Hello,

We build case-packing cells and sell them from a catalogue to small food and household-goods packers. They now ask for a machine that takes over from hand packing. Please design a six-axis palletizing robot with a vacuum gripper for rows of boxes. We expect to sell 300 a year. It should be a middle-priced machine.

A row is three closed boxes at 183 mm pitch, 13 kg together. The arm must carry 20 kg at its tool flange, gripper included. It picks and sets down with the gripper facing straight down, and turns the row a quarter turn either way. We need 1.6 m from the base axis to the wrist centre, and 300 degrees of swing at 120 degrees a second or faster. Positions should repeat within 0.5 mm. It runs two shifts a day in dusty halls at 5 to 40 °C.

It stands on our pedestal, whose top is 450 mm square with four M16 anchors on a 340 mm square; plugs and cables may overhang at the back. Many customers have only a 300 kg hoist, so the robot has to go up in one lift with its gripper on. The tool flange must be ISO 9409-1-50-4-M6, because some buyers bring their own tools. Our control cabinet has six servo amplifiers on 400 V three-phase. Air is 6 bar in 8 mm tube.

All axes must hold still when power is cut, and a row must not drop the moment the air fails. A fitter should be able to open any motor compartment without first unplugging the harness.

We are a machine builder with a modest machine shop and two fitters. At this volume we can't pay for costly tooling on the large parts.

Regards,
Product manager, packing cells

# The design

**What a row of boxes asks of the arm**

Two cases size the machine. The first is the arm stretched level with 20 kg, its centre 0.32 m beyond the wrist centre. The second is a row swung at full speed and full reach. Two shifts a day mean that steady loads must stay under rated torque, not peak. I estimate 22 kg for the lower arm, 33 kg for the elbow with its motors, and 20 kg for forearm and wrist.

**1. Reach from three lengths**

J2 stands 200 mm ahead of J1. The lower arm is 750 mm long. The wrist centre is 810 mm along a forearm set 120 mm above J3, so 819 mm from it. Together they reach 1,769 mm.

**2. Holding the arm up without springs or links**

- J2 carries 9.81 × (20 × 1.89 + 22 × 0.38 + 33 × 0.75 + 20 × 1.25) = about 940 N m. A 1,000 N m cycloidal reducer would hold that without a counterweight, but 6 per cent over estimated weights isn't proof: the links must be weighed, and lightened if heavier.
- A parallel linkage could bring the J3 motor and reducer (13.8 kg) down to the shoulder. It saves 13.8 × 9.81 × 0.75 = 102 N m, which still needs the same J2 reducer, and it adds rods and bearings. It loses.
- The lower arm stands on one side only, which leaves the other side free for the J2 and J3 motors on their own axes.

**3. Wrist motors behind the elbow**

A 400 W motor with brake and encoder is 137 mm long, and the wrist fork is 98 mm wide inside. Two of them at the wrist would also load J3 with 3.4 × 9.81 × 0.82 = 27 N m. So the J4, J5 and J6 motors sit behind the elbow. J5 is driven by a tube through the forearm and J6 by a shaft inside that tube; mitre gears and belts finish the way in the wrist.

The price is a long J6 shaft. At 500 deg/s and 50:1 it turns at 4,170 rpm, while a plain 12.7 mm shaft on a 714 mm span whirls at about 3,000 rpm. I split it and put a ball bearing in a rubber ring at the middle. I estimate 8,000 rpm for that, still to be tested.

**4. Torque, axis by axis**

Motor torque × ratio × 0.75, capped by the reducer:

- **J1:** 891 N m rated, 2,450 peak. Inertia at full reach, without the motor's rotor, is 20 × 1.77² + 20 × 1.45² + 33 × 0.95² + 22 × 0.58² = about 140 kg m², so rated torque reaches 150 deg/s in 0.4 s at best.
- **J2:** 1,000 rated, 2,500 peak, against 940.
- **J3:** 412 rated, 1,030 peak, against 9.81 × (20 × 1.14 + 20 × 0.5) = 320.
- **J4:** 76 rated; holds 20 kg at 0.39 m off the forearm's axis.
- **J5:** 63 rated, 137 peak. 20 kg level at 0.32 m asks 62.8, and the J6 reducer 1.1 × 9.81 × 0.07 = 0.8 more: missed, so J5 needs a larger reducer. At J1's top speed and full reach the hanging load asks 20 × 2.62² × 1.77 × 0.32 = 78 N m, which is above rated torque; the reducer's life under it has still to be worked out.
- **J6:** 25 rated; holds 20 kg at 0.13 m.

The reducers' main bearings carry J1 to J3. At J1 the stretched arm tilts them with 9.81 × (20 × 2.09 + 22 × 0.58 + 33 × 0.95 + 20 × 1.45) = about 1,130 N m, to be confirmed with the supplier. Crossed rollers carry J4 to J6, with a ball bearing besides at J4 and J5. The J4 belt pulls 216 / 50 / 0.0318 = 136 N at peak, before losses, to be confirmed with its supplier.

**5. Cables through a turning base**

Cables outside the base would wrap round it in 330 degrees of swing. The J1 reducer is therefore hollow, with its motor beside it on an 88:26 gear pair and a steel pipe up the middle. Cables and air hose fill 27 per cent of the pipe's 52 mm bore, so they can twist. From the turret one 50 mm conduit runs through the lower arm to the elbow, with a free loop at each joint. Its supports are sized for a 50 N pull, over five times the weight of 0.6 m of loop at an assumed 1.5 kg/m.

**6. Links that 300 a year can pay for**

Sand castings need only patterns and cores. The lower arm is 124 × 94 mm at its waist with 7 mm walls; 2,500 N m gives about 30 MPa there. A welded steel box of the same outline with 3 mm walls weighs 10 kg/m against 7.7, and has to be welded before it is machined. The forearm tube, 93 mm with 7 mm walls, sees 27 MPa at J3's peak torque. Fatigue at the openings and flanges isn't worked out yet.

**7. Stops for a runaway**

Stops stand about 1.5 degrees beyond the ranges of J1 to J3. At J1 the peak torque puts 2,450 / 0.185 = 13.2 kN on a steel post: 13,200 × 42 / 5,460 = 102 MPa, under the 215 MPa yield of S235 this thick. J2 and J3 have jacketed stop screws, whose strength is still to be shown by a sum.

**8. A gripper that keeps the row**

At 150 deg/s the row pulls sideways with 13 × 2.62² × 1.77 = 158 N. With friction of 0.5 the cups need 158 / 0.5 + 128 = 444 N. Twelve cups, four to each box at the 183 mm pitch, seal on 37 mm and hold 903 N at −0.7 bar. Six would hold 452 N, which leaves hardly any margin. At J1's peak torque from a standstill the row would ask up to 13 × 2,450 / 140 × 1.77 / 0.5 + 128 = 933 N, so with a row on the controller must keep J1 to 6.4 rad/s², which its rated torque gives at full reach. Even at top speed the row then asks no more than 13 × 1.77 × √(2.62⁴ + 6.4²) / 0.5 + 128 = 560 N from J1 alone; what J2, J3 and J6 add needs its own limit. That limit can't act when a stop or a power cut drops the brakes: J1's brake may then slow the arm harder than the cups can hold the row. Before release the brake's torque has to be chosen to suit the cups, and then tested from top speed, at full and at shorter reach. Each stem's valve shuts if its cup is open, and a check valve keeps the vacuum when air fails.

The row leaves 7 kg for the gripper. With a rectangular adapter, a stem plate as wide as the rails and closed side plates it would weigh 8.4 kg, which is 1.4 too many. So the adapter is cut to an H with a 70 mm waist, the stem plate is 216 mm wide with notched ends, and the side plates have windows. In kg that makes 1.00 for the adapter + 1.73 stem plate + 1.63 rails + 0.53 side plates + 1.10 stems, cups and fittings + 0.40 ejector and manifold + 0.48 screws, tubes and small parts = 6.87.

- **Adapter:** half of 20 kg bends its waist by 98 × 67.5³ / (3 × 69,000 × 23,400) = 0.006 mm. In a swing 20 kg pulls with up to 332 N, 0.215 m below the flange; that twists each half of the waist with 36 N m, or about 7 MPa.
- **Stem plate:** each stem carries 10.6 N of the row. The strips across bend by 10.6 × 39 × (3 × 198² − 4 × 39²) / (24 × 69,000 × 1,980) = 0.014 mm, and the sides between the rails' screws by 10.6 × 188³ / (48 × 69,000 × 2,160) = 0.010 mm.

**Making**

- **Base:** cast iron, sand-cast. **Turret:** ductile iron, sand-cast.
- **Arm, elbow, forearm, wrist, tilt body, wrist covers:** A356, sand-cast, with bearing and reducer seats machined.
- **Shafts, gears, hubs, cartridges:** turned; gears hobbed and case-hardened.
- **Brackets, motor plates, gripper plates:** laser-cut, some bent.
- **Motor cover:** three steel sheets, welded.
- **Cable hood:** ABS, the one moulded piece.
- **Bought:** motors with brakes, reducers, mitre gears, belts, bearings, seals, connectors, ejector and cups.

**Assembly and service**

1. Bolt pipe and stop block to the base. Lower the turret on with its J1 reducer, then fit the motor.
2. Fit the J2 drive and hang the lower arm.
3. Build the elbow on the bench with J3 and J4, and bolt it on.
4. Slide in the two shafts and feed in the J4 belt, then fit forearm, wrist, wrist belts and wrist covers.
5. Fit the wrist motors from behind.
6. Pull in the harness, pass the wrist motors' leads through the hood plate's window, plug in. Fit hood plate, cover and hood, tie the conduit to its supports, and fit the connector plate.
7. Fit the gripper. Weigh in the grease, to four fifths of each room.

The motor cover has a slot open to the front, so it slides back off the harness.

**Check against the brief**

- **20 kg at the flange:** missed at J5 when held out level, not shown at J2. **The 13 kg row:** not shown; 13 + 6.9 = 19.9 kg with the gripper, which has to be weighed.
- **Reach 1.6 m:** met, 1.77 m.
- **Swing 300 degrees at 120 deg/s:** met, 330 degrees at 150.
- **Quarter turn:** met; the tool's hose allows 180 degrees either way.
- **Facing straight down:** met only with the forearm up to 11 degrees above level. Beyond that the gripper can meet the wrist. The buyer's stacking heights have to be asked for and checked against this.
- **Repeat within 0.5 mm:** to be tested. Play in the J1 gears gives 0.2 / 88 / 36.75 × 1,769 = 0.11 mm.
- **Pedestal:** met, 400 mm foot, holes on 340.
- **300 kg hoist:** weight met by estimate, 217 kg with gripper; the lift itself isn't shown: two M16 threads take lifting eyes, which must sit above the centre of mass; that has still to be worked out.
- **Flange, air:** met, 4 × M6 on 50 mm, 8 mm tube. **400 V:** the buyer must confirm 21 A peak for J1 and J2.
- **Holding without power:** a brake on every motor; J2's must hold 940 / 141 = 6.7 N m; to be tested.
- **Air failure:** vacuum stays until cartons leak it away; time to be tested, and a vacuum tank added if it is short, for which the gripper has only 0.1 kg to spare. A row left hanging then falls and can hurt someone, and with the power off too the arm can't set it down. Before release the cell must therefore get a fence round all that arm and row can reach, with a gate that stays locked while a row hangs, even without power. This is missed so far. The fence's line, height and openings have to be worked out from the buyer's layout of conveyors and pallets, and with them how the lock knows that a row hangs and how a fitter can safely take that row down.
- **Dust, temperature, two shifts:** to be tested.
- **Opening the motor compartment:** met.
- **Middle price:** not costed. The hood's mould is spread over only 300 a year.
- **Tooling, shop, fitters:** large parts need only patterns and cores. Whether the shop can bore seats 750 mm apart, and the fitters' hours, are open.

Known weak spots: J2 has 6 per cent in hand at full stretch, and J5 is overloaded when it holds 20 kg out level. There are no encoders on the outputs. J1's stop holds peak torque; a full-speed hit has still to be worked out, and stops must be changed after one. Some cast rims need deburring by hand. The model lacks the fence and its locked gate.

design.py (build123d, millimetres) builds the pieces and their assembly, and ends with product, the parts list, where each made piece names the folder of its shop programs. Its other words: bodies: what moves as one, the first standing still; joins: how the copies of a body hold; joints: a tree, each at 0 in the pose drawn; couples: gears, screws, belts and cables; cables: drawn only; order: each copy with the way it comes from, and how far; show: about six seconds of the product at work; stands: false if it is held, hung or bolted down; mounted: what a wall, door or bench holds; yearly: how many are made in a year; spec: the ratings, loads, sizes and flows of such a product; drives: what moves each axis; tools: tool points with their payload; tolerances: datums, sizes and fits that matter, by piece. Part 1 of 5:

FILE: design.py
"""Six-axis palletizing robot, 20 kg, with a vacuum gripper for rows of boxes."""

import contextlib
import functools
import math
from collections import namedtuple
from types import SimpleNamespace as Sizes

from build123d import *


# ---------------------------------------------------------------- axes and pose
SHOULDER_X, SHOULDER_Z = 200, 550  # J2, from J1 and from the floor
ARM_L = 750  # J2 to J3
FORE_Z, FORE_L = 120, 810  # the forearm's axis above J3; J3 to the wrist centre
FLANGE_L = 105  # wrist centre to tool face
LEAN, RISE, TWIST = 1, 6, 15  # lower arm forward, forearm above level, gripper off square
J2 = (SHOULDER_X, SHOULDER_Z)
J4 = (0, FORE_Z)
J1_RANGE, J2_RANGE, J3_RANGE, OVERRUN = 165, (-85, 145), (-155, 75), 1.5  # J2 from upright, J3 from the pose; the stops stand the overrun further on

# ---------------------------------------------------------------- shop sizes
STOCK, DRAFT, LEAD, SPOT_FACE = 3, 2, 0.5, 1.5  # machining stock, draft angle, lead-in chamfer, depth of a spot face
EDGE_BREAK = 0.3  # on the cut edges that a hand or a cable meets
SLIP = 0.04  # comes off a pilot or a shaft that slides into its bore
MILLED_PLAY = 0.02  # a seat too large for the boring head is finish-milled to the middle of H7
PITCH = {3: 0.5, 4: 0.7, 5: 0.8, 6: 1, 8: 1.25, 10: 1.5, 12: 1.75, 16: 2}
CLEAR = {3: 3.4, 4: 4.5, 5: 5.5, 6: 6.6, 8: 9, 10: 11, 12: 13.5}
SINK = {3: 6.5, 4: 8, 5: 10, 6: 11, 8: 15, 10: 18, 12: 20}
HEAD = {3: (5.5, 2.5), 4: (7, 3), 5: (8.5, 4), 6: (10, 5), 8: (13, 6), 10: (16, 8), 12: (18, 10)}  # ISO 4762: head, key
WASHER = {4: (4.3, 9, 0.8), 6: (6.4, 12, 1.6), 8: (8.4, 16, 1.6), 10: (10.5, 20, 2)}  # ISO 7089
TOOTHED = {5: (5.3, 10, 0.6), 6: (6.4, 11, 0.7)}  # DIN 6798 A
CORD, O_GROOVE, O_WIDTH = 2.5, 2, 3.4  # O-rings, squeezed by a fifth
THIN_CORD, THIN_GROOVE, THIN_WIDTH = 1.5, 1.2, 2.1  # those of the wrist
DOWEL, SMALL_DOWEL, STOP_DOWEL = (6, 12), (4, 10), (12, 32)  # half of each stands out
DIAMOND_PLAY, DIAMOND_LAND, DIAMOND_ANGLE = 0.03, 1, 60  # a dowel beside a pilot is a diamond pin: its head bears on two lands, and gives way along the radius
DIAMOND_GRIP = 0.015  # its shank is p6, pressed into a reamed H7 hole
ZERO_PIN, WRIST_ZERO_PIN, GAUGE, TOOL_GAUGE = 8, 6, 6, 4  # the axes are zeroed by pins through two links, or by keys laid in two notches
KEYS = {10: (3, 1.8, 1.4, 3), 14: (5, 3, 2.3, 5), 19: (6, 3.5, 2.8, 6), 22: (6, 3.5, 2.8, 6), 24: (8, 4, 3.3, 7), 25: (5, 2, 1.3, 3)}  # width, depth in shaft, in hub, height: DIN 6885 up to 24; the hollow 25 shaft has a low key

# ---------------------------------------------------------------- bought drives
# AC servos with brake and multi-turn encoder; frames to IEC 60072
SERVO_3000 = Sizes(frame=130, corner=165, flange=12, pilot=110, rise=6, pcd=145, m=8, shaft=24, out=55, stator=175, brake=65, encoder=45, watts=3000, torque=9.55, kg=11.5)
SERVO_1500 = Sizes(frame=130, corner=165, flange=12, pilot=110, rise=6, pcd=145, m=8, shaft=22, out=55, stator=110, brake=50, encoder=40, watts=1500, torque=4.77, kg=7.5)
SERVO_750 = Sizes(frame=80, corner=104, flange=8, pilot=70, rise=3, pcd=90, m=5, shaft=19, out=40, stator=95, brake=40, encoder=30, watts=750, torque=2.39, kg=3)
SERVO_400 = Sizes(frame=60, corner=80, flange=7, pilot=50, rise=3, pcd=70, m=4, shaft=14, out=30, stator=78, brake=34, encoder=25, watts=400, torque=1.27, kg=1.7)
LARGE_PLUG, SMALL_PLUG, ENCODER_PLUG, PLUG_THREAD = 23, 17, 12, 6  # round connectors M23, M17 and M12, and their engaged length
# Cycloidal reducers; stand is the output face's height over the case flange, wall the casting's between grease and motor
CYCLO_1 = Sizes(out=200, out_pcd=164, out_n=12, out_m=12, stand=23, flange=250, thick=22, pcd=233, n=12, m=10, body=210, length=73, ring=124, bore=71, seal=88, ratio=36.75, rated=980, peak=2450, kg=19.5)
CYCLO_2 = Sizes(out=150, out_pcd=112, out_n=12, out_m=10, stand=19, flange=208, thick=22, pcd=190, n=16, m=8, body=170, length=76, seal=80, wall=24, ratio=141, rated=1000, peak=2500, kg=13)
CYCLO_3 = Sizes(out=118, out_pcd=82, out_n=12, out_m=8, stand=15, flange=159, thick=18, pcd=145, n=16, m=6, body=130, length=67, seal=56, wall=20, ratio=121, rated=412, peak=1030, kg=6.3)
INPUT_D, INPUT_WEB, GREASE_GAP, PILOT_ROOM = 40, 25, 6, 8
# Strain wave units with crossed roller output; stand is the output face's height over the seat
WAVE_4 = Sizes(flange=147, thick=11, pcd=132, n=12, m=5, body=115, depth=32.5, stand=25, lip=24, out=97, out_pcd=72, out_n=12, out_m=5, shaft=44, bore=36, end=54, end_l=7, end_pcd=45, ratio=50, rated=76, peak=216, kg=4.1)
WAVE_5 = Sizes(flange=110, thick=8, pcd=100, n=12, m=4, body=88, depth=12, stand=23, lip=18, out=76, out_pcd=57, out_n=12, out_m=4, shaft=20, bore=0, end=10, end_l=15, ratio=80, rated=63, peak=137, kg=1.4)
WAVE_6 = Sizes(flange=95, thick=8, pcd=84, n=12, m=3, body=74, depth=25.5, stand=19, lip=18, out=62, out_pcd=46, out_n=8, out_m=4, shaft=20, bore=0, end=10, end_l=36.5, ratio=50, rated=25, peak=56, kg=1.1)
# Ball bearings and lip seals: bore, outside, width
B6000, B6700, B6800, B6805, B6005 = (10, 26, 8), (10, 15, 4), (10, 19, 5), (25, 37, 7), (25, 47, 12)
GEAR_BEARING, NOSE_BEARING, TILT_BEARING = (80, 100, 10), (100, 116, 8), (70, 90, 10)
# Inner rings are pressed on k5 journals; outer rings slide in H7 seats, and those that must float have room to
SMALL_FIT, RING_FIT, FLOAT = 0.008, 0.015, 1
WAVE_WASHER = Sizes(outer=18.6, bore=15.3, thick=0.25, waves=3, newtons=25)  # for a 19 seat; 1.9 high when free, it is pressed into the float of the J6 shaft's rear bearing
SPAN_BAND = 0.15  # plus or minus, on the three lengths between shoulders that set the wave washer's height
PIPE_SEAL, INPUT_SEAL, SHAFT_SEAL, CROSS_SEAL = (60, 80, 8), (INPUT_D, 62, 7), (28, 40, 7), (12, 22, 7)
TUBE_SEAL, SEAL_RACE = (13, 19, 3), (10, 13, 12.5)  # between the J5 tube and the J6 shaft: a sealing ring G on a hardened inner ring IR
CIRCLIP = Sizes(thick=1.75, groove=49.5, slot=1.85, lug=6.4, wide=4.4, hole=2.5, gap=7.3, sunk=6)  # DIN 472 47 x 1.75
# Spiral mitre gears, lapped in pairs; back is from the cones' apex to the hub's end
SPIRAL, LEFT, RIGHT = 35, -1, 1
MITRE_5 = Sizes(module=2, teeth=25, face=10, back=39, hub=40)
MITRE_6 = Sizes(module=1.5, teeth=20, face=6, back=26, hub=24)
# Belts HTD 5M, 9 wide
BELT_PITCH, BELT_W, BELT_BACK, BELT_LAND, GROOVE_W, GROOVE_DEEP = 5, 9, 1.2, 0.57, 3.3, 2.2
PULLEY_W, PULLEY_RIM = 13, 1
J4_TEETH, J4_MOTOR_TEETH, J5_TEETH, WRIST_TEETH = 40, 26, 32, 20
J4_BELT, J5_BELT, FAR_BELT, NEAR_BELT = 68, 66, 80, 65  # teeth

# ---------------------------------------------------------------- base
FOOT, FOOT_T, FOOT_R, ANCHORS, ANCHOR_D, FOOT_DOWEL = 400, 24, 34, 340, 18, 12
BASE_D, BASE_TOP_D, BASE_H, BASE_WALL = 326, 298, 392, 8
BASE_SEAT, BASE_DECK, BASE_WELL = 352, 18, 270  # the J1 carrier's seat, the wall under it, the well round it
BOX_X, BOX_W, BOX_H = -180, 260, 300  # connector box
WINDOW, WINDOW_Z = (176, 170), 165
PLATE, PLATE_T, PLATE_SCREWS = (212, 206), 4.76, (194, 188)
BASE_BOSS, BASE_BOSS_X, BASE_BOSS_Y, BAY, BAY_Z = (72, 345), 26, 169, (52, 155), 243  # a boss on each side, with a bay in its top; BAY: its width, and its back from J1
DRAIN_D, WEEP = 9, (56, 8, 3)  # from the well to the outside, and under the foot
PIPE_D, PIPE_BORE, PIPE_FLANGE, PIPE_FLANGE_T, PIPE_PCD, PIPE_TOP = 60, 52, 125, 10, 110, 484
PIPE_SEAT = BASE_SEAT - PIPE_FLANGE_T - 0.1
J1_DRAIN, DECK_HOLE = [(0, 37)], 96  # the grease leaves between pipe and carrier, through the pipe's flange; its plug is reached through the connectors' window
# Heavy rectangular connectors: size 24B for power, size 16B for signals
POWER, SIGNAL = Sizes(at=(-60, 190), long=120, cut=(35, 112), screws=(32, 130)), Sizes(at=(-4, 190), long=93, cut=(35, 86), screws=(32, 103))
AIR_PORT, EARTH_AT = (-56, 100), (-8, 104)
BOARD, BOARD_T, BOARD_AT, BOARD_HOLES, BOARD_POST = (56, 120), 1.6, (54, 165), (48, 112), 10
BOARD_CORNER, BOARD_PLUG, CELL_X, CELL_PLUS = 3, (0, 46, 8.6), 10, 12
PEG_D, PEGS = 2.64, [(6, -2.75), (-6, -49.23)]  # of a Keystone 2460 cell holder, from its plus pin
STOP, STOP_X, STOP_FOOT = (50.8, 25.4, 90), -180, (130, 32)  # the J1 stop block: its post, and the foot that spreads its screws
STOP_BOLTS, STOP_DOWELS = [(-166, -52), (-166, 52)], [(-166, -30), (-166, 30)]
STOP_SLIP = 0.03  # the dowels are tight in the base, and the block slips over them: a stock oversize reamer
DOG_D, DOG_H, DOG_SUNK, DOG_R = 30, 38, 30, 185
BUFFER_D, BUFFER_H, BUFFER_Z = 32, 16, 374

# ---------------------------------------------------------------- turret
TURRET_Z = BASE_SEAT + CYCLO_1.stand + CYCLO_1.thick
TURRET_D, TURRET_RIM, TIER_D, TIER_Z, DECK_D, DECK_Z = 298, 438, 236, 471, 112, 480
ZERO_PIN_X, GEAR_ROOM_Z, DOG_LUG = -161, 452, (56, 46)
EYE_M, EYE_SEAT, REAR_EYE, REAR_EYE_Z, EAR_EYE = 16, 36, (-80, 52), 495, (222, -80)  # for two lifting eyes DIN 580; with J2 20 degrees back and the forearm down the robot hangs level
EAR, EAR_TOP = (180, 244), 704  # on top of the shoulder
GEAR_MODULE, GEAR_TEETH, PINION_TEETH, GEAR_W, GEAR_PCD = 2, 88, 26, 20, 108
GEAR_Z = BASE_SEAT + CYCLO_1.length + 3
J1_MOTOR_TURN, J1_MOTOR_Z, J1_PAD = 82, 494, 136
WEB_Y, WEB_BACK, WEB_WALL = -106, -54, 12
WEB = [(-102, 420, 14), (-106, 514, 20), (-88, 538, 30), (147, 656, 14), (270, 600, 14), (288, 470, 14), (276, 399, 16), (60, 404, 14)]  # corners with their radii
PANEL_EDGE, PANEL_DEEP = [(-86, 482, 6), (120, 482), (120, 570), (44, 583, 10), (-86, 518, 8)], 4  # the web's sunk panel
J2_STOP = Sizes(r=136, m=16, long=24, head=(34, 21), key=14, lug=(32, 36))  # stop screws, and the arm's lug between them
CLIP_AT, CLIP_TURN, CLIP_POST, CLIP_D, CLIP_T = (64, 590), 210, 75, 22, 2.4  # holds the J1 and J2 cables behind the web
SHOULDER_D, SHOULDER_Y = 234, -109
WEB_HOLE, WEB_HOLE_AT = 66, (7, 530)  # an arch, whose floor falls away as a trough
CONDUIT_D, CONDUIT_AT, CONDUIT_FALL = 50, (10, -63, 517), 35  # the conduit starts behind the web, and runs down under the arm's sweep
BRACKET_X, BRACKET_Z, BRACKET_T, BRACKET_SCREWS, OUTLET_TIES = -60, (484, 546), 4.76, [(-44, 496), (-44, 532)], (7, 25)
J2_OUT = -118  # the reducer's output face
J2_SEAT = J2_OUT + CYCLO_2.stand + CYCLO_2.thick
J2_FLOOR = J2_OUT + CYCLO_2.length + GREASE_GAP
J2_MOTOR_Y = J2_FLOOR + CYCLO_2.wall

# ---------------------------------------------------------------- lower arm: z along it, y across
HUB_R, TOP_R, WAIST, WAIST_Z, ARM_PARTING, ARM_WALL, ARM_EDGE = 95, 73, 62, 400, -160, 7, 12
ARM_OUTER = [(-174, -105), (-194, 0), (-215, 107), (-232, 220), (-243, 420), (-237, 600), (-228, 670), (-205, 750), (-174, 832)]
ARM_INNER = [(-128, 84), (-149, 180), (-149, 400), (-132, 672)]  # hollowed early, to pass over the conduit
J3_OUT = -123
ARM_PILOT, GREASE_WELL = 3, (40, 7)
ARM_EARTH = (20, -22)
BOWL_D, TOP_BOWL_D, BOWL_FLOOR, TOP_BOWL_FLOOR = 156, 116, -140, -143
NOTCH_W, NOTCH_Z, TOP_NOTCH_Z = 56, 90, 680
ARM_PADS, ARM_PAD = [(177, -231), (610, -241)], (96, 34)
TONGUE, TONGUE_T, TONGUE_SCREWS = (66, 138), 4.76, 44
TONGUES = [(110, -220, 1), (660, -234, -1)]  # root along the arm, seat, sense
TONGUE_EDGE, TONGUE_NARROW, TIES = 9, 46, (76, 100, 116, 130)

# ---------------------------------------------------------------- elbow: x along the forearm, from J3
ELBOW_D, ELBOW_Y = 178, -114
J3_SEAT = J3_OUT + CYCLO_3.stand + CYCLO_3.thick
J3_FLOOR = J3_OUT + CYCLO_3.length + GREASE_GAP
J3_MOTOR_Y = J3_FLOOR + CYCLO_3.wall
ELBOW_W, ELBOW_LOW, ELBOW_TOP, ELBOW_KNEE, ELBOW_KEEL, ELBOW_WALL = 201, 71, 243, 113, 124, 8
ELBOW_BACK, ELBOW_LIP, ELBOW_FRONT, REAR_WALL = -45, -31, 82, 15
ELBOW_PAD, ELBOW_PAD_AT, ELBOW_SIDE = (66, 54), (33, 200), -103
ANGLE, ANGLE_AT, ANGLE_LEG, ANGLE_TOP, ANGLE_SCREWS = (100, 50), (52, 142), 34, 249, [(18, 142), (52, 142)]  # conduit bracket
ANGLE_REACH, ANGLE_ARM = 70, 82  # its top leg, and the arm that the conduit is tied to
J3_STOP, EAR_D = Sizes(r=94, m=12, long=18, head=(28, 16), key=10, lug=(26, 28)), 32  # stop screws on their ears, and the arm's lug
BELT_WINDOW, BELT_WINDOW_AT, LEAD_CLIP_AT, LEAD_CLIP_D = 56, (2, 188), (66, 180), 15  # on the far side
BELT_WINDOW_Y, LEAD_CLIP_Y = ELBOW_W / 2 - SPOT_FACE, ELBOW_W / 2 - SPOT_FACE - 1
J4_SEAT, BARREL_D, NOSE_END, HUB_END = 100, 166, 140, 153
COVER_BACK, COVER_FRONT, COVER_TOP, COVER_T, COVER_BEND, TROUGH_BEND = -302, -33, 245, 1.52, 8, 3
COVER_W, COVER_LOW, COVER_KNEE, COVER_KEEL, COVER_JOINT = 200, 68, 108, 130, 123  # the last is the welded seam
COVER_NOTCH, COVER_NOTCH_Z = (-59, -48), 86  # for the J3 boss
COVER_SCREWS = [(-39, 135), (-39, 205)]
HOOD_X, HOOD_STEP, HOOD_END, HOOD_W, HOOD_LOW, HOOD_H, HOOD_WALL = -200, -152, -92, 150, 14, 63, 3
HOOD_DRAFT = 3  # the mould shuts off on the notched wall
HOOD_STEP_R, HOOD_FOOT_R, HOOD_INSET = 2, 1.5, 1  # its inside corners are round; the low step is set in, for its fillet to run round
HOOD_HOLE, HOSE_HOLE, HOSE_HOLE_W, HOOD_SCREWS = (-34, 29), (38, 16), 36, [(x, y) for x in (-208, -84) for y in (-70, 70)]
HOOD_SEAT, HOOD_PLATE_T, HOOD_PAD, HOOD_PAD_AT, HOOD_BOLTS = COVER_TOP + 0.5, 3.04, (40, 104), (-8, 28), [(-16, -8), (-16, 68)]  # the hood's plate reaches back over the cover
BULKHEAD_X, BULKHEAD_Y, BULKHEAD_H, USER_AIR, USER_SOCKET = 17, (12, 78), 38, (29, 22), (59, 22)  # where the tool's hose and lead plug in
MOTOR_PLATE_T, PLATE_SLOT, SLOT_TRAVEL = 9.53, 6.8, 4
J4_MOTOR_TURN, J5_MOTOR_TURN, J5_SPACER = 58, 127, 25.4
J4_SLOTS, J5_SLOTS = [(-4, 206), (-4, 228), (70, 141)], [(-72, 146), (-72, 228), (-30, 228)]
CAP_D, CAP_T, CAP_PILOT, CAP_PCD, CAP_LONG_BOLTS, CAP_SHORT_BOLT = 90, 6, 64, 78, (205, 270, 335), 105  # the rear bearing's cap
BELL_L, BELL_WALL, BELL_SILL, BELL_FLAT, BELL_ROOM = 75, 9.5, -9, 31, 58  # it runs back as a bell, open above, that carries the J6 motor

# ---------------------------------------------------------------- forearm
FLARE_D, FLARE_T, FLARE_PCD, FLARE_END, COLLAR_D, COLLAR_END = 156, 13, 138, 226, 101, 248
TUBE_D, TUBE_WALL = 93, 7
BULB_D, BULB_FROM, BULB_END, BULB_T, BULB_PCD = 130, 487, 557, 14, 112
FLARE_PILOT, SPIGOT_D, SCALLOP_D = 100, 62, 50
BAND_X, BAND_W, BAND_T, EYE = 468, 24, 0.8, 103
OUTER_SHAFT_D, OUTER_SHAFT_BORE, INNER_SHAFT_D = 28.575, 17, 12.7
STEADY_X, STEADY_SQUEEZE, SPLICE_D, SPLICE_L, CROSS_PIN = 285, 0.4, 8, 16, (3, 12)  # the inner shaft's middle bearing, and the splice of its halves
J4_BELT_X, J5_BELT_X, OUTER_SHAFT_BACK, INNER_SHAFT_BACK = -18.5, -62, -74, -97

# ---------------------------------------------------------------- wrist: from the wrist centre
WRIST_R, WRIST_BACK, NECK_D, CHEEK_IN, CHEEK_OUT, THROAT = 63, -222, 96, 49, 57, -87
COVER_ROOT, COVER_WALL, GASKET_T, GASKET_SET, SCREW_BOSS = -208, 4, 1, 0.8, 12
FAR_COVER, NEAR_COVER = Sizes(high=40, crease=-174, edge=7), Sizes(high=27, crease=-162, edge=14)
J5_APEX, J6_APEX = -149.5, -112  # the mitre pairs; each belt goes on with 1 mm of slack
WRIST_ZERO_R, ZERO_TAB = 52, 16
GEAR_ROOM_WALL = 16  # at the cheeks; the cartridges' screw holes end blind in it
WRIST_SCREWS = [(x, z) for x in (-36, -100, -160) for z in (-54, 54)]
FAR_BELT_Y, NEAR_BELT_Y, IDLER_X, IDLER_PLATE_T = 85, 71.5, -70, 4.76
IDLER_PLATE, IDLER_SCREWS, IDLER_SCREW_Z, IDLER_TRAVEL = (40, 16), 26, 41, 14  # 14 mm takes up 2.7 mm of the far belt, 3.9 of the near one
ROLLER_D, ROLLER_W, ROLLER_RISE, ROLLER_STUD, IDLER_POST = 22, 10, 5, 4.5, 13
FAR_CARTRIDGE, NEAR_CARTRIDGE = Sizes(nose=56, flange=78, pcd=68), Sizes(nose=36, flange=58, pcd=48)
CARTRIDGE_T, BOSS_Y, TRUNNION_Y, SHIM = 7, 45, -27, 1
TILT_D, TILT_NEAR, TILT_FAR, TILT_BARREL, TILT_ROOM = 84, -38, 42, 84, 46
TILT_PORT_X, TILT_PORT_R = 35, 37
TILT_FACE_D, TILT_FACE_X = 106, -9  # the near face takes in hub and tab, and stops short of the J6 reducer's bore
TOOL_T, TOOL_D, TOOL_PCD, TOOL_RECESS = 12, 63, 50, 31.5  # ISO 9409-1-50-4-M6
J6_SEAT = FLANGE_L - TOOL_T - WAVE_6.stand

# ---------------------------------------------------------------- gripper: z = 0 at the tool face, y along the row
ADAPTER, ADAPTER_T = (230, 170), 15.88
RAIL, RAIL_L, RAIL_X, RAIL_WALL = (31.75, 63.5), 540, 99, 3.175
STEM_PLATE_T, STEM_X, BOX_PITCH, STEM_PAIR = 9.53, 60, 183, 90  # four cups round the middle of each box
SIDE_T, SIDE_TOP, SIDE_H, SIDE_SCREWS, SIDE_SCREW_Z = 3.04, -36, 116, (-230, -85, 85, 230), -58
CUP_D, CUP_Z, RAIL_BOLTS, RAIL_END_BOLTS = 40, -158, 120, 496
RAIL_SLEEVE = (6.4, 10, 30)  # keeps the side plates' screws from crushing the tube
EJECTOR, EJECTOR_Y, MANIFOLD, MANIFOLD_Y = (36, 96, 44), 140, (40, 76, 54), -BOX_PITCH / 2

# ================================================================ features
AXES = {"X": ((1, 0, 0), (0, 1, 0)), "Y": ((0, 1, 0), (1, 0, 0)), "Z": ((0, 0, 1), (1, 0, 0))}
CUTS = []  # each machined feature notes its sizes here, for the programs


class At(namedtuple("At", "way level spots", defaults=[((0, 0),)])):
    """Spots on a face: way points out of the metal, level is the face's coordinate, spots give the other two in the order x, y, z."""

    @property
    def planes(self):
        axis, across = AXES[self.way[1]]
        k = axis.index(1)
        return [Plane((*s[:k], self.level, *s[k:]), across, Vector(axis) * int(self.way[0] + "1")) for s in self.spots]

    @property
    def places(self):
        return [plane.location for plane in self.planes]


def polar(radius, degrees, about=(0, 0)):
    return about[0] + radius * math.cos(math.radians(degrees)), about[1] + radius * math.sin(math.radians(degrees))


def ring(pcd, count, start=0, about=(0, 0)):
    return [polar(pcd / 2, start + 360 * k / count, about) for k in range(count)]


def grid(wide, high, about=(0, 0)):
    return [(about[0] + i * wide / 2, about[1] + j * high / 2) for i in (-1, 1) for j in (-1, 1)]


def outline(corners):
    """A face through corners (u, v) or (u, v, radius)."""
    with BuildSketch(mode=Mode.PRIVATE) as sketch:
        turning = sum(a[0] * b[1] - b[0] * a[1] for a, b in zip(corners, [*corners[1:], corners[0]]))
        Polygon(*[c[:2] for c in (corners if turning > 0 else corners[::-1])], align=None)
        for corner in corners:
            if len(corner) > 2:
                fillet(sketch.vertices().sort_by_distance((*corner[:2], 0))[0], corner[2])
    return sketch.face()


def spin(section, at=At("+Z", 0), mode=Mode.ADD):
    """Revolves a half section (radius, height) at each spot."""
    solid = Solid.revolve(Plane.XZ * outline(section), 360, Axis.Z)
    add([place * solid for place in at.places], mode=mode)


def rod(at, d, low, high, mode=Mode.ADD):
    spin([(0, low), (d / 2, low), (d / 2, high), (0, high)], at, mode)


def prism(corners, plane, low, high, mode=Mode.ADD):
    extrude(plane.offset(low) * outline(corners), high - low, plane.z_dir, mode=mode)


def drafted(face, plane, *lengths, angle=DRAFT, mode=Mode.ADD):
    """Extrudes a face from the parting plane, narrowing by the draft."""
    for length in lengths:
        side = plane * face if length > 0 else -(plane * face)
        extrude(side, abs(length), taper=angle, mode=mode)


def blend(part, radius, where=lambda middle: True):
    """Fillets a casting's hollow corners, or those of them that lie in a given place."""
    beside, hollow = {}, []
    for face in part.faces():
        for edge in face.edges():
            beside.setdefault(edge, []).append(face)
    for edge, faces in beside.items():
        if len(faces) == 2 and where(middle := edge @ 0.5):
            a, b = (face.normal_at(middle) for face in faces)
            if a.get_angle(b) > 20 and part.is_inside(middle + (a - b).normalized() * 0.3):
                hollow.append(edge)
    fillet(hollow, radius)


def stock_on(at, d, plane):
    """Machining stock on a round face that lies along the pull, with draft from the parting; the plane holds the face's normal and the pull."""
    out, reach = int(at.way[0] + "1"), d / 2 + 1
    ridge = [(at.level - out, -reach), (at.level + out * STOCK, -reach), (at.level + out * (STOCK + reach / 54), 0), (at.level + out * STOCK, reach), (at.level - out, reach)]
    with BuildPart(mode=Mode.PRIVATE) as stock:
        rod(at, d, 0, 3 * STOCK)
        prism([p[::-1] for p in ridge] if at.way[1] == "Z" else ridge, plane, -reach, reach, Mode.INTERSECT)
    add(stock.part)


def rounded(size, radius, about=(0, 0)):
    a, b, c, d = grid(*size, about)
    return [(*corner, radius) if radius else corner for corner in (a, c, d, b)]


def mouth(radius, lead, over):
    return ([(radius, -lead), (radius + lead, 0), (radius + lead, over)] if lead else [(radius, over)]) + [(0, over)]


def face_off(at, size, over=8):
    """A machined face, round (a diameter) or oblong (along the plane's x and y)."""
    CUTS.append(("face", at, dict(size=size, over=over)))
    if isinstance(size, tuple):
        add([place * Solid.make_box(*size, over, Plane((-size[0] / 2, -size[1] / 2, 0))) for place in at.places], mode=Mode.SUBTRACT)
    else:
        rod(at, size, 0, over, Mode.SUBTRACT)


def bore(at, d, depth, fit=True, lead=LEAD):
    """A round pocket with a flat floor; fit: H7, with a lead-in."""
    lead = lead if fit else 0
    CUTS.append(("bore", at, dict(d=d, depth=depth, fit=fit, lead=lead)))
    spin([(0, -depth), (d / 2, -depth), *mouth(d / 2, lead, 0.01)], at, Mode.SUBTRACT)


def journal(bearing):
    return bearing[0] + (RING_FIT if bearing[0] > 30 else SMALL_FIT)


def gland(at, d, thin=False):
    """Room for the O-ring at the root of a pilot, with the lead-in for both."""
    bore(at, d + 2 * (THIN_GROOVE if thin else O_GROOVE), THIN_WIDTH if thin else O_WIDTH, lead=0.3 if thin else LEAD)


def groove(at, d, width):
    """A groove in a bore, from the face inward, cut with a disc cutter."""
    CUTS.append(("groove", at, dict(d=d, width=width)))
    rod(at, d, -width, 0, Mode.SUBTRACT)


def recess(at, size, radius, depth):
    """An oblong pocket with round corners."""
    CUTS.append(("recess", at, dict(size=size, radius=radius, depth=depth)))
    for plane in at.planes:
        prism(rounded(size, radius), plane, -depth, 0.01, Mode.SUBTRACT)


def spigot(at, d, height, clear):
    """A pilot that stands height high on a shoulder, which is faced out to the diameter clear."""
    CUTS.append(("spigot", at, dict(d=d, height=height, clear=clear, lead=LEAD)))
    spin([(d / 2, 0), (clear / 2, 0), (clear / 2, height + 1), (d / 2 - LEAD - 1, height + 1), (d / 2, height - LEAD)], at, Mode.SUBTRACT)


def point(d, depth):
    return [(0, -depth - d / 2 / math.tan(math.radians(59))), (d / 2, -depth)]


def drill(at, d, depth, reamed=False):
    CUTS.append(("ream" if reamed else "drill", at, dict(d=d, depth=depth)))
    pilot = [*point(d - 0.2, depth + 1), (d / 2 - 0.1, -depth), (d / 2, -depth)] if reamed else point(d, depth)
    spin([*pilot, *mouth(d / 2, 0, 0.01)], at, Mode.SUBTRACT)


def sink(at, d, depth, over=0.01):
    """A counterbore or spot face."""
    CUTS.append(("sink", at, dict(d=d, depth=depth, over=over)))
    rod(at, d, -depth, over, Mode.SUBTRACT)


def tap(at, m, depth, pitch=None, drilled=None):
    """A thread at its major diameter, over a tap drill that goes three pitches deeper."""
    pitch = pitch or PITCH[m]
    core, drilled = round(m - pitch + 0.001, 1), drilled or depth + 3 * pitch
    CUTS.append(("tap", at, dict(m=m, depth=depth, pitch=pitch, core=core, drilled=drilled)))
    spin([*point(core, drilled), (core / 2, -depth), (m / 2, -depth), *mouth(m / 2, 0, 0.01)], at, Mode.SUBTRACT)


def slot(at, length, width, depth, turn=0):
    """A keyway or groove with round ends, along the plane's x turned by turn."""
    CUTS.append(("slot", at, dict(length=length, width=width, depth=depth, turn=turn)))
    with BuildSketch(mode=Mode.PRIVATE) as sketch:
        SlotOverall(length, width, rotation=turn)
    for plane in at.planes:
        extrude(plane.offset(0.01) * sketch.face(), depth + 0.01, -plane.z_dir, mode=Mode.SUBTRACT)


def scallop(at, height):
    """Screw pockets in a cone, cut from the side with a disc cutter."""
    CUTS.append(("scallop", at, dict(d=SCALLOP_D, height=height)))
    rod(at, SCALLOP_D, 0, height, Mode.SUBTRACT)


def turned(section, lead=LEAD):
    """A piece for the lathe from its half section (diameter, z), counter-clockwise; outer corners get a lead-in."""
    corners, out = [Vector(d / 2, z) for d, z in section], []
    for a, b, c in zip([corners[-1], *corners], corners, [*corners[1:], corners[0]]):
        before, after = (b - a).normalized(), (c - b).normalized()
        size = min(lead, (b - a).length / 3, (c - b).length / 3)
        out += [b - before * size, b + after * size] if b.X and before.cross(after).Z > 0.99 else [b]
    CUTS.append(("turn", None, dict(section=[(p.X, p.Y) for p in out])))
    spin([(p.X, p.Y) for p in out])


def folded(line, thick, radius, plane, low, high):
    """A bent sheet: line is its outer face seen along the bends, the metal lies left of it."""
    corners = [Vector(p) for p in line]
    ways = [(b - a).normalized() for a, b in zip(corners, corners[1:])]
    left = [Vector(-w.Y, w.X) for w in ways]
    outer, inner = [line[0]], [tuple(corners[0] + left[0] * thick)[:2]]
    for corner, a, b, p, q in zip(corners[1:], ways, ways[1:], left, left[1:]):
        turns_left = a.cross(b).Z > 0
        shifted = corner + (p + q) * (thick / (1 + p.dot(q)))
        outer.append((corner.X, corner.Y, radius + thick * turns_left))
        inner.append((shifted.X, shifted.Y, radius + thick * (not turns_left)))
    prism([*outer, line[-1], tuple(corners[-1] + left[-1] * thick)[:2], *inner[::-1]], plane, low, high)


SIDE = Plane.XZ  # sketches in x and z; its normal is -y
END = Plane.YZ  # sketches in y and z; its normal is +x

# ================================================================ castings: the body with its stock, the cores with their prints, then the machining
J1_MOTOR = polar(GEAR_MODULE * (GEAR_TEETH + PINION_TEETH) / 2, J1_MOTOR_TURN)


def stop_angles(stop, low, high):
    """Where two stop screws stand, from upright, for a lug that runs from low to high."""
    clear = OVERRUN + math.degrees(math.asin((stop.head[0] + stop.lug[0]) / 2 / stop.r))
    return low - clear, high + clear


J2_STOP_SEATS = [polar(J2_STOP.r, 90 - a, J2) for a in stop_angles(J2_STOP, *J2_RANGE)]
J3_STOP_SEATS = [polar(J3_STOP.r, 90 - a) for a in stop_angles(J3_STOP, *[180 + LEAN + RISE - q for q in J3_RANGE[::-1]])]
J2_ZERO, J3_ZERO = (SHOULDER_X, SHOULDER_Z + J2_STOP.r), (0, -J3_STOP.r)  # the arm's lugs lie here when it is upright and the forearm level
CAP_BOLTS = [polar(CAP_PCD / 2, a, J4) for a in (*CAP_LONG_BOLTS, CAP_SHORT_BOLT)]
OUTLET = Pos(*CONDUIT_AT) * Rot(90 + CONDUIT_FALL, 0, 0)  # z runs along the conduit


@functools.cache
def base_body():
    with BuildPart() as body:
        spin([(0, 0), (BASE_D / 2, 0), (BASE_TOP_D / 2, BASE_H, 4), (BASE_WELL / 2 + 2, BASE_H, 3), (BASE_WELL / 2, BASE_SEAT + ARM_PILOT + STOCK, 5), (0, BASE_SEAT + ARM_PILOT + STOCK)])
        with BuildPart() as box:
            drafted(outline([(BOX_X - 9, -BOX_W / 2 - 6, 14), (0, -BOX_W / 2 - 6), (0, BOX_W / 2 + 6), (BOX_X - 9, BOX_W / 2 + 6, 14)]), Plane.XY, BOX_H + STOCK, angle=1.2)
            fillet(box.faces().sort_by(Axis.Z)[-1].edges().filter_by(lambda e: e.center().X < -20), 6)
        with BuildPart() as bosses:
            drafted(outline(rounded((BASE_BOSS[0] + 12, 2 * BASE_BOSS_Y), 12, (BASE_BOSS_X, 0))), Plane.XY, BASE_BOSS[1], angle=1.1)
            fillet(bosses.faces().sort_by(Axis.Z)[-1].edges(), 3)
        blend(body.part, 5)
        for side in (-1, 1):
            with BuildPart(mode=Mode.SUBTRACT) as bay:
                drafted(outline(rounded((BAY[0], 40), 5, (BASE_BOSS_X, side * (BAY[1] + 20)))), Plane.XY.offset(BAY_Z), BASE_BOSS[1] - BAY_Z + 5, angle=-1.2)
                fillet(bay.faces().sort_by(Axis.Z)[0].edges(), 3)
        with BuildPart() as foot:
            drafted(outline(rounded((FOOT, FOOT), FOOT_R)), Plane.XY.offset(-STOCK), FOOT_T + STOCK)
            fillet(foot.faces().sort_by(Axis.Z)[-1].edges(), 4)
        blend(body.part, 4)
    return body.part


@functools.cache
def base_core():
    top = BASE_SEAT - BASE_DECK - STOCK
    with BuildPart() as core:
        spin([(0, -60), (BASE_D / 2 - BASE_WALL - 2, -60), (BASE_D / 2 - BASE_WALL, -STOCK), (BASE_TOP_D / 2 - BASE_WALL + 2, top, 10), (DECK_HOLE / 2, top), (DECK_HOLE / 2 - 2, BASE_H), (0, BASE_H)])
        with BuildPart() as room:
            drafted(outline(rounded((150, BOX_W - 2 * BASE_WALL), 10, (BOX_X + 87, 0))), Plane.XY.offset(FOOT_T), BOX_H - FOOT_T - 30, angle=1.2)
            fillet(room.edges().group_by(Axis.Z)[-1], 6)
        prism(rounded(WINDOW, 14, (0, WINDOW_Z)), END, BOX_X - 12, BOX_X + 30)
    return core.part


def conduit_way(back, front):
    """The arch in the web, between two levels of y; its floor follows the conduit down."""
    fall, (x, z) = math.radians(CONDUIT_FALL), WEB_HOLE_AT
    with BuildPart(mode=Mode.PRIVATE) as way:
        for y in (back, front):
            floor = CONDUIT_AT[2] + (y - CONDUIT_AT[1]) * math.tan(fall) - (CONDUIT_D / 2 + 2) / math.cos(fall)
            wide = WEB_HOLE + 2 * (WEB_Y - y) * math.tan(math.radians(DRAFT))
            with BuildSketch(SIDE.offset(-y)):
                with Locations((x, (floor + z + wide / 2) / 2)):
                    SlotOverall(z + wide / 2 - floor, wide, rotation=90)
        loft(ruled=True)
    return way.part


@functools.cache
def turret_body():
    with BuildPart() as body:
        spin([(0, TURRET_Z), (TURRET_D / 2, TURRET_Z), (TURRET_D / 2, TURRET_RIM, 10), (TIER_D / 2 + 5, TURRET_RIM + 12, 6), (TIER_D / 2, TIER_Z - 2, 7),
              (DECK_D / 2 + 2, TIER_Z + 1, 3), (DECK_D / 2, DECK_Z + STOCK, 3), (0, DECK_Z + STOCK + 1)])
        stock_on(At("-Z", TURRET_Z), TURRET_D, END)
        # The web that carries the shoulder forward
        with BuildPart() as web:
            drafted(outline(WEB), SIDE.offset(-WEB_BACK), WEB_BACK - WEB_Y)
            fillet(web.faces().sort_by(Axis.Y)[0].edges(), 9)
            with BuildPart(mode=Mode.SUBTRACT):
                drafted(outline(PANEL_EDGE), SIDE.offset(-WEB_Y + 1), -PANEL_DEEP - 1, angle=20)
            # The seats of the conduit's plate and of the rear stop screw stay flush
            drafted(outline(rounded((48, 56), 4, (BRACKET_X + 22, BRACKET_Z[0] + 22))), SIDE.offset(-WEB_Y - PANEL_DEEP - 1), PANEL_DEEP + 1, angle=20)
            spin([(0, -PANEL_DEEP - 1), (J2_STOP.head[0] / 2 + 4, -PANEL_DEEP - 1), (J2_STOP.head[0] / 2 + 2, 0), (0, 0)], At("-Y", WEB_Y, J2_STOP_SEATS[:1]))
        with BuildPart() as ear:
            drafted(outline([(EAR[0] - 10, 630), (EAR[1] + 14, 600), (EAR[1], EAR_TOP + SPOT_FACE, 6), (EAR[0], EAR_TOP + SPOT_FACE, 6)]), SIDE.offset(-WEB_BACK), WEB_BACK - WEB_Y, angle=1.2)
            fillet(ear.faces().sort_by(Axis.Y)[0].edges(), 3)
        spin([(0, TURRET_RIM), (EYE_SEAT / 2 + 2, TURRET_RIM), (EYE_SEAT / 2, REAR_EYE_Z + SPOT_FACE, 1), (0, REAR_EYE_Z + SPOT_FACE)], At("+Z", 0, [REAR_EYE]))
        spin([(0, -J2_MOTOR_Y - STOCK), (SERVO_3000.corner / 2 + 8, -J2_MOTOR_Y - STOCK, 6), (SHOULDER_D / 2 + 2, -WEB_BACK - 2, 12), (SHOULDER_D / 2, -SHOULDER_Y, 3), (0, -SHOULDER_Y)], At("-Y", 0, [J2]))
        # Pad for the J1 motor
        with BuildPart() as pad:
            drafted(outline(rounded((J1_PAD + 6, 84), 14, (J1_MOTOR[0], J1_MOTOR_Z + STOCK + 2 - 42))), SIDE.offset(-J1_MOTOR[1] + J1_PAD / 2), -J1_PAD, angle=1.2)
            fillet(pad.faces().sort_by(Axis.Y)[-1].edges(), 6)
        # Lugs: for the zero pin behind, for the stop dog in front
        drafted(outline([(ZERO_PIN_X - 9, TURRET_Z - STOCK - 1, 4), (-135, TURRET_Z - STOCK - 1), (-135, 436), (ZERO_PIN_X - 9, 420, 5)]), SIDE, 22, -22)
        front, top = DOG_R + DOG_LUG[0] / 2, TURRET_Z + DOG_LUG[1]
        drafted(outline([(125, TURRET_Z - STOCK - 1), (front, TURRET_Z - STOCK - 1, 4), (front, top, 6), (125, top)]), SIDE, DOG_LUG[0] / 2, -DOG_LUG[0] / 2)
        add(conduit_way(WEB_Y + WEB_WALL + 2, -TURRET_D / 2 - 10), mode=Mode.SUBTRACT)
    return body.part


@functools.cache
def turret_cores():
    with BuildPart() as gears:
        spin([(0, TURRET_Z - 60), (CYCLO_1.body / 2 - STOCK, TURRET_Z - 60), (CYCLO_1.body / 2 - STOCK - 1, TIER_Z - 25, 6), (CYCLO_1.body / 2 - 16, TIER_Z - 14, 6), (DECK_D / 2 + 10, TIER_Z - 13, 4), (DECK_D / 2 + 6, GEAR_ROOM_Z - STOCK, 3),
              (PIPE_D / 2 - 1, GEAR_ROOM_Z - STOCK), (PIPE_D / 2 - 1, DECK_Z + 30), (0, DECK_Z + 30)])
        rod(At("+Z", 0, [J1_MOTOR]), 62, GEAR_Z - 3, J1_MOTOR_Z + 30)
    with BuildPart() as shoulder:
        spin([(0, -J2_MOTOR_Y - 20), (18, -J2_MOTOR_Y - 20), (19, -J2_FLOOR + STOCK), (CYCLO_2.body / 2 - STOCK - 2, -J2_FLOOR + STOCK, 3), (CYCLO_2.body / 2 - STOCK, -J2_SEAT + STOCK),
              (CYCLO_2.flange / 2 - STOCK - 1, -J2_SEAT + STOCK, 3), (CYCLO_2.flange / 2 - STOCK, -SHOULDER_Y + 30), (0, -SHOULDER_Y + 30)], At("-Y", 0, [J2]))
    with BuildPart() as pocket:  # the web is open toward the pipe's mouth
        drafted(outline([(-92, TIER_Z + 6, 10), (46, TIER_Z + 6, 10), (46, 588, 10), (-92, 520, 14)]), SIDE.offset(-WEB_BACK - 1), WEB_BACK + 1 - WEB_Y - WEB_WALL)
        fillet(pocket.faces().sort_by(Axis.Y)[0].edges(), 5)
        add(conduit_way(CONDUIT_AT[1] - 8, WEB_Y + WEB_WALL - 2))
    return gears.part, shoulder.part, pocket.part


def arm_outline(inset=0):
    """Two hubs joined by hollow arcs through the waist."""
    with BuildSketch(mode=Mode.PRIVATE) as sketch:
        with BuildLine():
            for centre, radius, way in ((0, HUB_R, -1), (ARM_L, TOP_R, 1)):
                run = abs(WAIST_Z - centre)
                sweep = (WAIST**2 + run**2 - radius**2) / (2 * (radius - WAIST))
                share = (radius - inset) / (radius + sweep)
                x, z = (WAIST + sweep) * share, centre - way * run * share
                ThreePointArc((x, z), (0, centre + way * (radius - inset)), (-x, z))
                for side in (1, -1):
                    TangentArc((side * (WAIST - inset), WAIST_Z), (side * x, z), tangent=(0, way))
        make_face()
    return sketch.face() if sketch.face().normal_at().Z > 0 else -sketch.face()


def arm_bow(inset=0):
    """The arm seen from the front: it bows outward to clear turret and elbow."""
    outer, inner = [(y + inset, z) for y, z in ARM_OUTER], [(y - inset, z) for y, z in ARM_INNER]
    with BuildPart(mode=Mode.PRIVATE) as bow:
        with BuildSketch(END.offset(-HUB_R - 10)):
            with BuildLine():
                Spline(*outer)
                Spline(*inner, tangents=[(0, 1)] * len(inner))
                Polyline(inner[0], (inner[0][0], outer[0][1]), outer[0])
                Polyline(inner[-1], (inner[-1][0], outer[-1][1]), outer[-1])
            make_face()
        extrude(amount=2 * HUB_R + 20, dir=(1, 0, 0))
    return bow.part


def arm_bar(inset, outer_edge, inner_edge):
    with BuildPart(mode=Mode.PRIVATE) as bar:
        drafted(arm_outline(inset), SIDE.offset(-ARM_PARTING), 95, -55)
        add(arm_bow(inset), mode=Mode.INTERSECT)
        for side, radius in ((-1, outer_edge), (1, inner_edge)):
            edges = [e for f in bar.faces() if side * f.normal_at().Y > 0.97 and f.area > 15000 for e in f.edges()]
            fillet([e for e in edges if edges.count(e) == 1], radius)
    return bar.part


@functools.cache
def arm_body():
    with BuildPart() as body:
        add(arm_bar(0, ARM_EDGE, 7))
        for z, y in ARM_PADS:
            with BuildPart() as pad:
                with BuildSketch(SIDE.offset(-y - 14)):
                    with Locations((0, z)):
                        SlotOverall(ARM_PAD[0] + 4, ARM_PAD[1] + 4)
                extrude(amount=14, taper=8)
                fillet(pad.faces().sort_by(Axis.Y)[0].edges(), 2)
        for root, y, way in TONGUES:
            drafted(outline(rounded((TONGUE[0] + 4, 26), 4, (0, root - way * 11))), SIDE.offset(-y - 14), 14 + 2, angle=5)
        for z, y, stop in ((J2_STOP.r, WEB_Y - 2, J2_STOP), (ARM_L - J3_STOP.r, ELBOW_Y - 2, J3_STOP)):  # stop lugs
            drafted(outline(rounded(stop.lug, 5, (0, z))), SIDE.offset(-y), y - ARM_PARTING - 4, angle=-1.2)
        for z, out, unit in ((0, J2_OUT, CYCLO_2), (ARM_L, J3_OUT, CYCLO_3)):
            spin([(0, -14), (unit.out / 2 + 5, -14), (unit.out / 2 + 4.3, ARM_PILOT + STOCK, 1), (0, ARM_PILOT + STOCK)], At("+Y", out, [(0, z)]))
            spin([(0, -GREASE_WELL[1]), (GREASE_WELL[0] / 2 - 1, -GREASE_WELL[1], 3), (GREASE_WELL[0] / 2, 8), (0, 8)], At("+Y", out, [(0, z)]), Mode.SUBTRACT)
        blend(body.part, 2.5)
        drafted(outline(rounded((44, 8), 2, (0, 3.5 - HUB_R))), SIDE.offset(-ARM_PARTING), 8, -16, angle=1.2)  # the gate's pad
    return body.part


@functools.cache
def arm_core():
    with BuildPart() as core:  # the hollow is the cable way
        add(arm_bar(ARM_WALL, 7, 3))
        for z, d, radius in ((0, BOWL_D, HUB_R), (ARM_L, TOP_BOWL_D, TOP_R)):
            rod(At("-Y", 0, [(0, z)]), d + 2 * ARM_WALL + 2, 100, 260, Mode.SUBTRACT)
        for z in (J2_STOP.r - 20, ARM_L - J3_STOP.r + 20):  # the wall is thicker under the stop lugs
            prism(rounded((70, 110), 20, (0, z)), SIDE, 100, -ARM_INNER[1][0] + 4, Mode.SUBTRACT)
        prism([(-110, -110), (110, -110), (110, 40), (-110, 40)], SIDE, 100, 260, Mode.SUBTRACT)
        prism([(-110, ARM_L - 30), (110, ARM_L - 30), (110, ARM_L + 90), (-110, ARM_L + 90)], SIDE, 100, 260, Mode.SUBTRACT)
        for z, d, floor in ((0, BOWL_D, BOWL_FLOOR), (ARM_L, TOP_BOWL_D, TOP_BOWL_FLOOR)):
            spin([(0, 2), (d / 2 - 3, 2, 5), (d / 2 + 2, floor + 280), (0, floor + 280)], At("-Y", floor, [(0, z)]))
        for low, high in ((30, NOTCH_Z), (TOP_NOTCH_Z, ARM_L - 20)):
            prism(rounded((NOTCH_W, high - low), 6, (0, (low + high) / 2)), SIDE, -ARM_INNER[1][0] + 4, 270)
    return core.part


def elbow_section(inset=0, corner=14):
    """Wide above, for two motors side by side, and narrow below."""
    half, keel, low = ELBOW_W / 2 - inset, ELBOW_KEEL / 2 - inset / 2, ELBOW_LOW + inset
    return [(-keel, low, 10), (keel, low, 10), (half, ELBOW_KNEE + inset / 2, 10), (half, ELBOW_TOP - inset, corner), (-half, ELBOW_TOP - inset, corner), (-half, ELBOW_KNEE + inset / 2, 10)]

@functools.cache
def elbow_body():
    with BuildPart() as body:
        with BuildPart() as box:
            drafted(outline(elbow_section()), END, ELBOW_FRONT, ELBOW_BACK - STOCK, angle=1.2)
            fillet(box.faces().sort_by(Axis.X)[-1].edges(), 7)
        spin([(0, 58), (52, 58), (68, 68), (BARREL_D / 2 + 1, 78, 4), (BARREL_D / 2, J4_SEAT + STOCK), (0, J4_SEAT + STOCK)], At("+X", 0, [J4]))
        spin([(0, -J3_MOTOR_Y + 2), (ELBOW_D / 2 - 5, -J3_MOTOR_Y + 2, 3), (ELBOW_D / 2, -J3_SEAT - 10, 30), (ELBOW_D / 2, -ELBOW_Y, 3), (0, -ELBOW_Y)], At("-Y", 0))
        rod(At("+Y", J3_MOTOR_Y), SERVO_1500.frame - 9, -4, STOCK)
        rod(At("+Y", J3_MOTOR_Y, ring(SERVO_1500.pcd, 4, 45)), 16, -4, STOCK)
        # The cheek that joins the J3 boss to the box
        with BuildPart() as cheek:
            prism([(-70, 46), (80, 20), (78, 124), (-28, 124), (-30, 104)], SIDE, -J3_MOTOR_Y + 4, ELBOW_W / 2 - 3)
            fillet(cheek.edges().filter_by(lambda e: e.center().Y < -ELBOW_W / 2 + 4), 5)
        # Ears for the stop screws and the zero pin, and the pad for the hood's plate
        spin([(0, -32), (EAR_D / 2 + 0.6, -32, 4), (EAR_D / 2, 0), (0, 0)], At("-Y", ELBOW_Y, J3_STOP_SEATS))
        spin([(0, -24), (ZERO_PIN + 3, -24, 3), (ZERO_PIN + 2.5, 0), (0, 0)], At("-Y", ELBOW_Y, [J3_ZERO]))
        drafted(outline(rounded((HOOD_PAD[1], 12), 3, (HOOD_PAD_AT[1], HOOD_SEAT + STOCK - 6))), END, *[HOOD_PAD_AT[0] + side * HOOD_PAD[0] / 2 for side in (1, -1)])
        # Pads on the side: for a valve block, and for the conduit's bracket
        for size, about in ((ELBOW_PAD, ELBOW_PAD_AT), ((66, 40), (37, ANGLE_AT[1]))):
            drafted(outline(rounded(size, 6, about)), SIDE.offset(ELBOW_W / 2 - 5), -ELBOW_SIDE - ELBOW_W / 2 + 5 + 2, angle=6)
        blend(body.part, 2.5, lambda p: p.Y < ELBOW_SIDE + 4.5 and p.Z > ANGLE_AT[1] - 21 and 0 < p.X < 72)
    return body.part


@functools.cache
def elbow_cores():
    with BuildPart() as room:
        with BuildPart() as box:
            drafted(outline(elbow_section(ELBOW_WALL, corner=10)), END, 62, ELBOW_BACK + REAR_WALL, angle=1.2)
            fillet(box.faces().filter_by(Axis.X).edges(), 5)
        rod(At("-Y", 0), ELBOW_D, -J3_MOTOR_Y, -ELBOW_Y, Mode.SUBTRACT)
        spin([(0, 50), (42, 50), (42, 66), (WAVE_4.body / 2 - STOCK, 70), (WAVE_4.body / 2 - STOCK, J4_SEAT + 50), (0, J4_SEAT + 50)], At("+X", 0, [J4]))
        rod(At("+X", 0, [J4_MOTOR]), 56, ELBOW_BACK - 30, 0)
    with BuildPart() as seat:
        spin([(0, -J3_MOTOR_Y - 20), (18, -J3_MOTOR_Y - 20), (19, -J3_FLOOR + STOCK), (CYCLO_3.body / 2 - STOCK - 2, -J3_FLOOR + STOCK, 3), (CYCLO_3.body / 2 - STOCK, -J3_SEAT + STOCK),
              (CYCLO_3.flange / 2 - STOCK - 1, -J3_SEAT + STOCK, 3), (CYCLO_3.flange / 2 - STOCK, -ELBOW_Y + 30), (0, -ELBOW_Y + 30)], At("-Y", 0))
    return room.part, seat.part


def pitch_r(teeth):
    return teeth * BELT_PITCH / (2 * math.pi)


def centres(belt, first, second):
    """The distance at which a belt of so many teeth is tight on two pulleys."""
    free = belt * BELT_PITCH - math.pi * (pitch_r(first) + pitch_r(second))
    return (free + math.sqrt(free**2 - 8 * (pitch_r(first) - pitch_r(second)) ** 2)) / 4


J4_MOTOR = polar(centres(J4_BELT, J4_TEETH, J4_MOTOR_TEETH), J4_MOTOR_TURN, J4)
J5_MOTOR = polar(centres(J5_BELT, J5_TEETH, J5_TEETH), J5_MOTOR_TURN, J4)
SPIGOT_END = FORE_L + J5_APEX - MITRE_5.back - 1


@functools.cache
def forearm_body():
    with BuildPart() as body:
        spin([(0, HUB_END), (FLARE_D / 2, HUB_END), (FLARE_D / 2, HUB_END + FLARE_T + 3, 12), (COLLAR_D / 2, FLARE_END, 20), (COLLAR_D / 2, COLLAR_END, 3), (TUBE_D / 2, COLLAR_END + 3, 3),
              (TUBE_D / 2, BULB_FROM, 36), (BULB_D / 2, BULB_END - BULB_T - 6, 30), (BULB_D / 2, BULB_END), (SPIGOT_D / 2 + STOCK, BULB_END), (SPIGOT_D / 2 + STOCK, SPIGOT_END), (0, SPIGOT_END)], At("+X", 0))
        for way, level, d in (("-X", HUB_END, FLARE_D), ("+X", BULB_END, BULB_D), ("+X", SPIGOT_END, SPIGOT_D + 2 * STOCK)):
            stock_on(At(way, level), d, SIDE)
    return body.part


@functools.cache
def forearm_core():
    inside = TUBE_D / 2 - TUBE_WALL
    with BuildPart() as core:
        spin([(0, HUB_END - 70), (FLARE_PILOT / 2 - STOCK, HUB_END - 70), (FLARE_PILOT / 2 - STOCK, HUB_END + 30, 20), (inside, FLARE_END, 20), (inside, BULB_END - 24, 10), (17, BULB_END - 6, 8), (17, SPIGOT_END + 50), (0, SPIGOT_END + 50)], At("+X", 0))
    return core.part


def wrist_outline(back, inset=0):
    radius = WRIST_R - inset
    with BuildSketch(mode=Mode.PRIVATE) as sketch:
        add(outline([(back, -radius + 9, 22), (back + 50, -radius, 150), (0, -radius), (0, radius), (back + 50, radius, 150), (back, radius - 9, 22)]))
        Circle(radius)
    return sketch.face()


@functools.cache
def wrist_body():
    face = BULB_END - FORE_L
    with BuildPart() as body:
        drafted(wrist_outline(WRIST_BACK, -1.2), SIDE, CHEEK_OUT + STOCK, -CHEEK_OUT - STOCK, angle=1.2)
        slant = CHEEK_OUT + STOCK
        prism([(WRIST_BACK - 4, -slant + 20), (COVER_ROOT + 2, -slant - 1), (90, -slant - 1), (90, slant + 1), (COVER_ROOT + 2, slant + 1), (WRIST_BACK - 4, slant - 20)], Plane.XY, -80, 80, Mode.INTERSECT)
        stock_on(At("-X", face), BULB_D, Plane.XY)
        spin([(0, face), (BULB_D / 2, face), (BULB_D / 2, face + 17, 10), (NECK_D / 2, WRIST_BACK - 2, 6), (NECK_D / 2, WRIST_BACK + 14), (0, WRIST_BACK + 14)], At("+X", 0))
    return body.part


@functools.cache
def wrist_cores():
    with BuildPart() as room:  # the gear room
        with BuildPart() as box:
            prism(rounded((96, 2 * WRIST_R - 30), 14, (THROAT - 6 - 48, 0)), SIDE, -CHEEK_OUT + GEAR_ROOM_WALL, CHEEK_OUT - GEAR_ROOM_WALL)
            fillet(box.faces().filter_by(Axis.Y).edges(), 5)
        rod(At("+X", 0), SPIGOT_D - 2 * STOCK, BULB_END - FORE_L - 60, J5_APEX)
        rod(At("+Y", 0, [(J5_APEX, 0)]), 48, 0, CHEEK_OUT + 30)
        rod(At("-Y", 0, [(J6_APEX, 0)]), 28, 0, CHEEK_OUT + 30)
    with BuildPart() as fork:
        prism([(THROAT, -CHEEK_IN, 8), (WRIST_R + 40, -CHEEK_IN), (WRIST_R + 40, CHEEK_IN), (THROAT, CHEEK_IN, 8)], Plane.XY, -WRIST_R - 20, WRIST_R + 20)
        spin([(0, 0), (WRIST_R - 9, 0), (WRIST_R - 12, CHEEK_IN - BOSS_Y), (0, CHEEK_IN - BOSS_Y)], At("+Y", -CHEEK_IN), Mode.SUBTRACT)  # boss for the tilt bearing
        rod(At("+Y", 0), WAVE_5.body - 2 * STOCK - 4, -CHEEK_OUT - 30, CHEEK_OUT + 30)
    return room.part, fork.part


def wrist_dish(cover, wall):
    with BuildPart(mode=Mode.PRIVATE) as dish:
        drafted(wrist_outline(COVER_ROOT - 4, wall - 0.1), Plane.XY.offset(-STOCK - bool(wall)), cover.high + STOCK - wall + bool(wall))
        fillet(dish.faces().sort_by(Axis.Z)[-1].edges(), cover.edge - wall)
        run = (cover.crease - COVER_ROOT) / cover.high
        root = COVER_ROOT + wall * math.hypot(1, run)
        prism([(root, -10), (90, -10), (90, 60), (root + 60 * run, 60), (root, 0)], SIDE, -80, 80, Mode.INTERSECT)
    return dish.part


def wrist_cover_core(cover):
    with BuildPart() as core:
        add(wrist_dish(cover, COVER_WALL))
        for x, z in WRIST_SCREWS:  # the bosses grow out of the wall
            drafted(outline(rounded((SCREW_BOSS + 2, 26), SCREW_BOSS / 2 + 0.5, (x, z + math.copysign(12 - SCREW_BOSS / 2, z)))), Plane.XY.offset(cover.high), -cover.high - STOCK - 2, angle=1.5, mode=Mode.SUBTRACT)
    return core.part


@functools.cache
def tilt_casting():
    with BuildPart() as body:
        spin([(0, TILT_NEAR - STOCK), (TILT_D / 2, TILT_NEAR - STOCK, 2), (TILT_D / 2 + 1.2, 0), (TILT_D / 2, TILT_FAR + 2 + STOCK, 2), (0, TILT_FAR + 2 + STOCK)], At("+Y", 0))
        spin([(0, 10), (34, 10), (TILT_BARREL / 2, 44, 10), (TILT_BARREL / 2, WRIST_R, 1.5), (WAVE_6.flange / 2, WRIST_R + 3, 1.5), (WAVE_6.flange / 2, J6_SEAT), (0, J6_SEAT)], At("+X", 0))
        blend(body.part, 3)
        drafted(outline(rounded((28, ZERO_TAB + 2), 7, (6 - WRIST_ZERO_R, 0))), SIDE, STOCK - TILT_NEAR, -6, angle=1.2)  # tab for the zero pin
        stock_on(At("+X", J6_SEAT), WAVE_6.flange, Plane.XY)
    return body.part


@functools.cache
def tilt_core():
    room, seat = TILT_ROOM / 2 - STOCK, WAVE_6.body / 2 - STOCK
    with BuildPart() as core:
        spin([(0, TILT_NEAR - 30), (room - 1, TILT_NEAR - 30), (room, TILT_NEAR - STOCK), (room, 22 - STOCK, 4), (0, 22 - STOCK)], At("+Y", 0))
        spin([(0, 0), (15, 0), (15, J6_SEAT - WAVE_6.depth + STOCK, 3), (seat, J6_SEAT - WAVE_6.depth + STOCK + 1, 3), (seat, J6_SEAT + 45), (0, J6_SEAT + 47)], At("+X", 0))
    return core.part
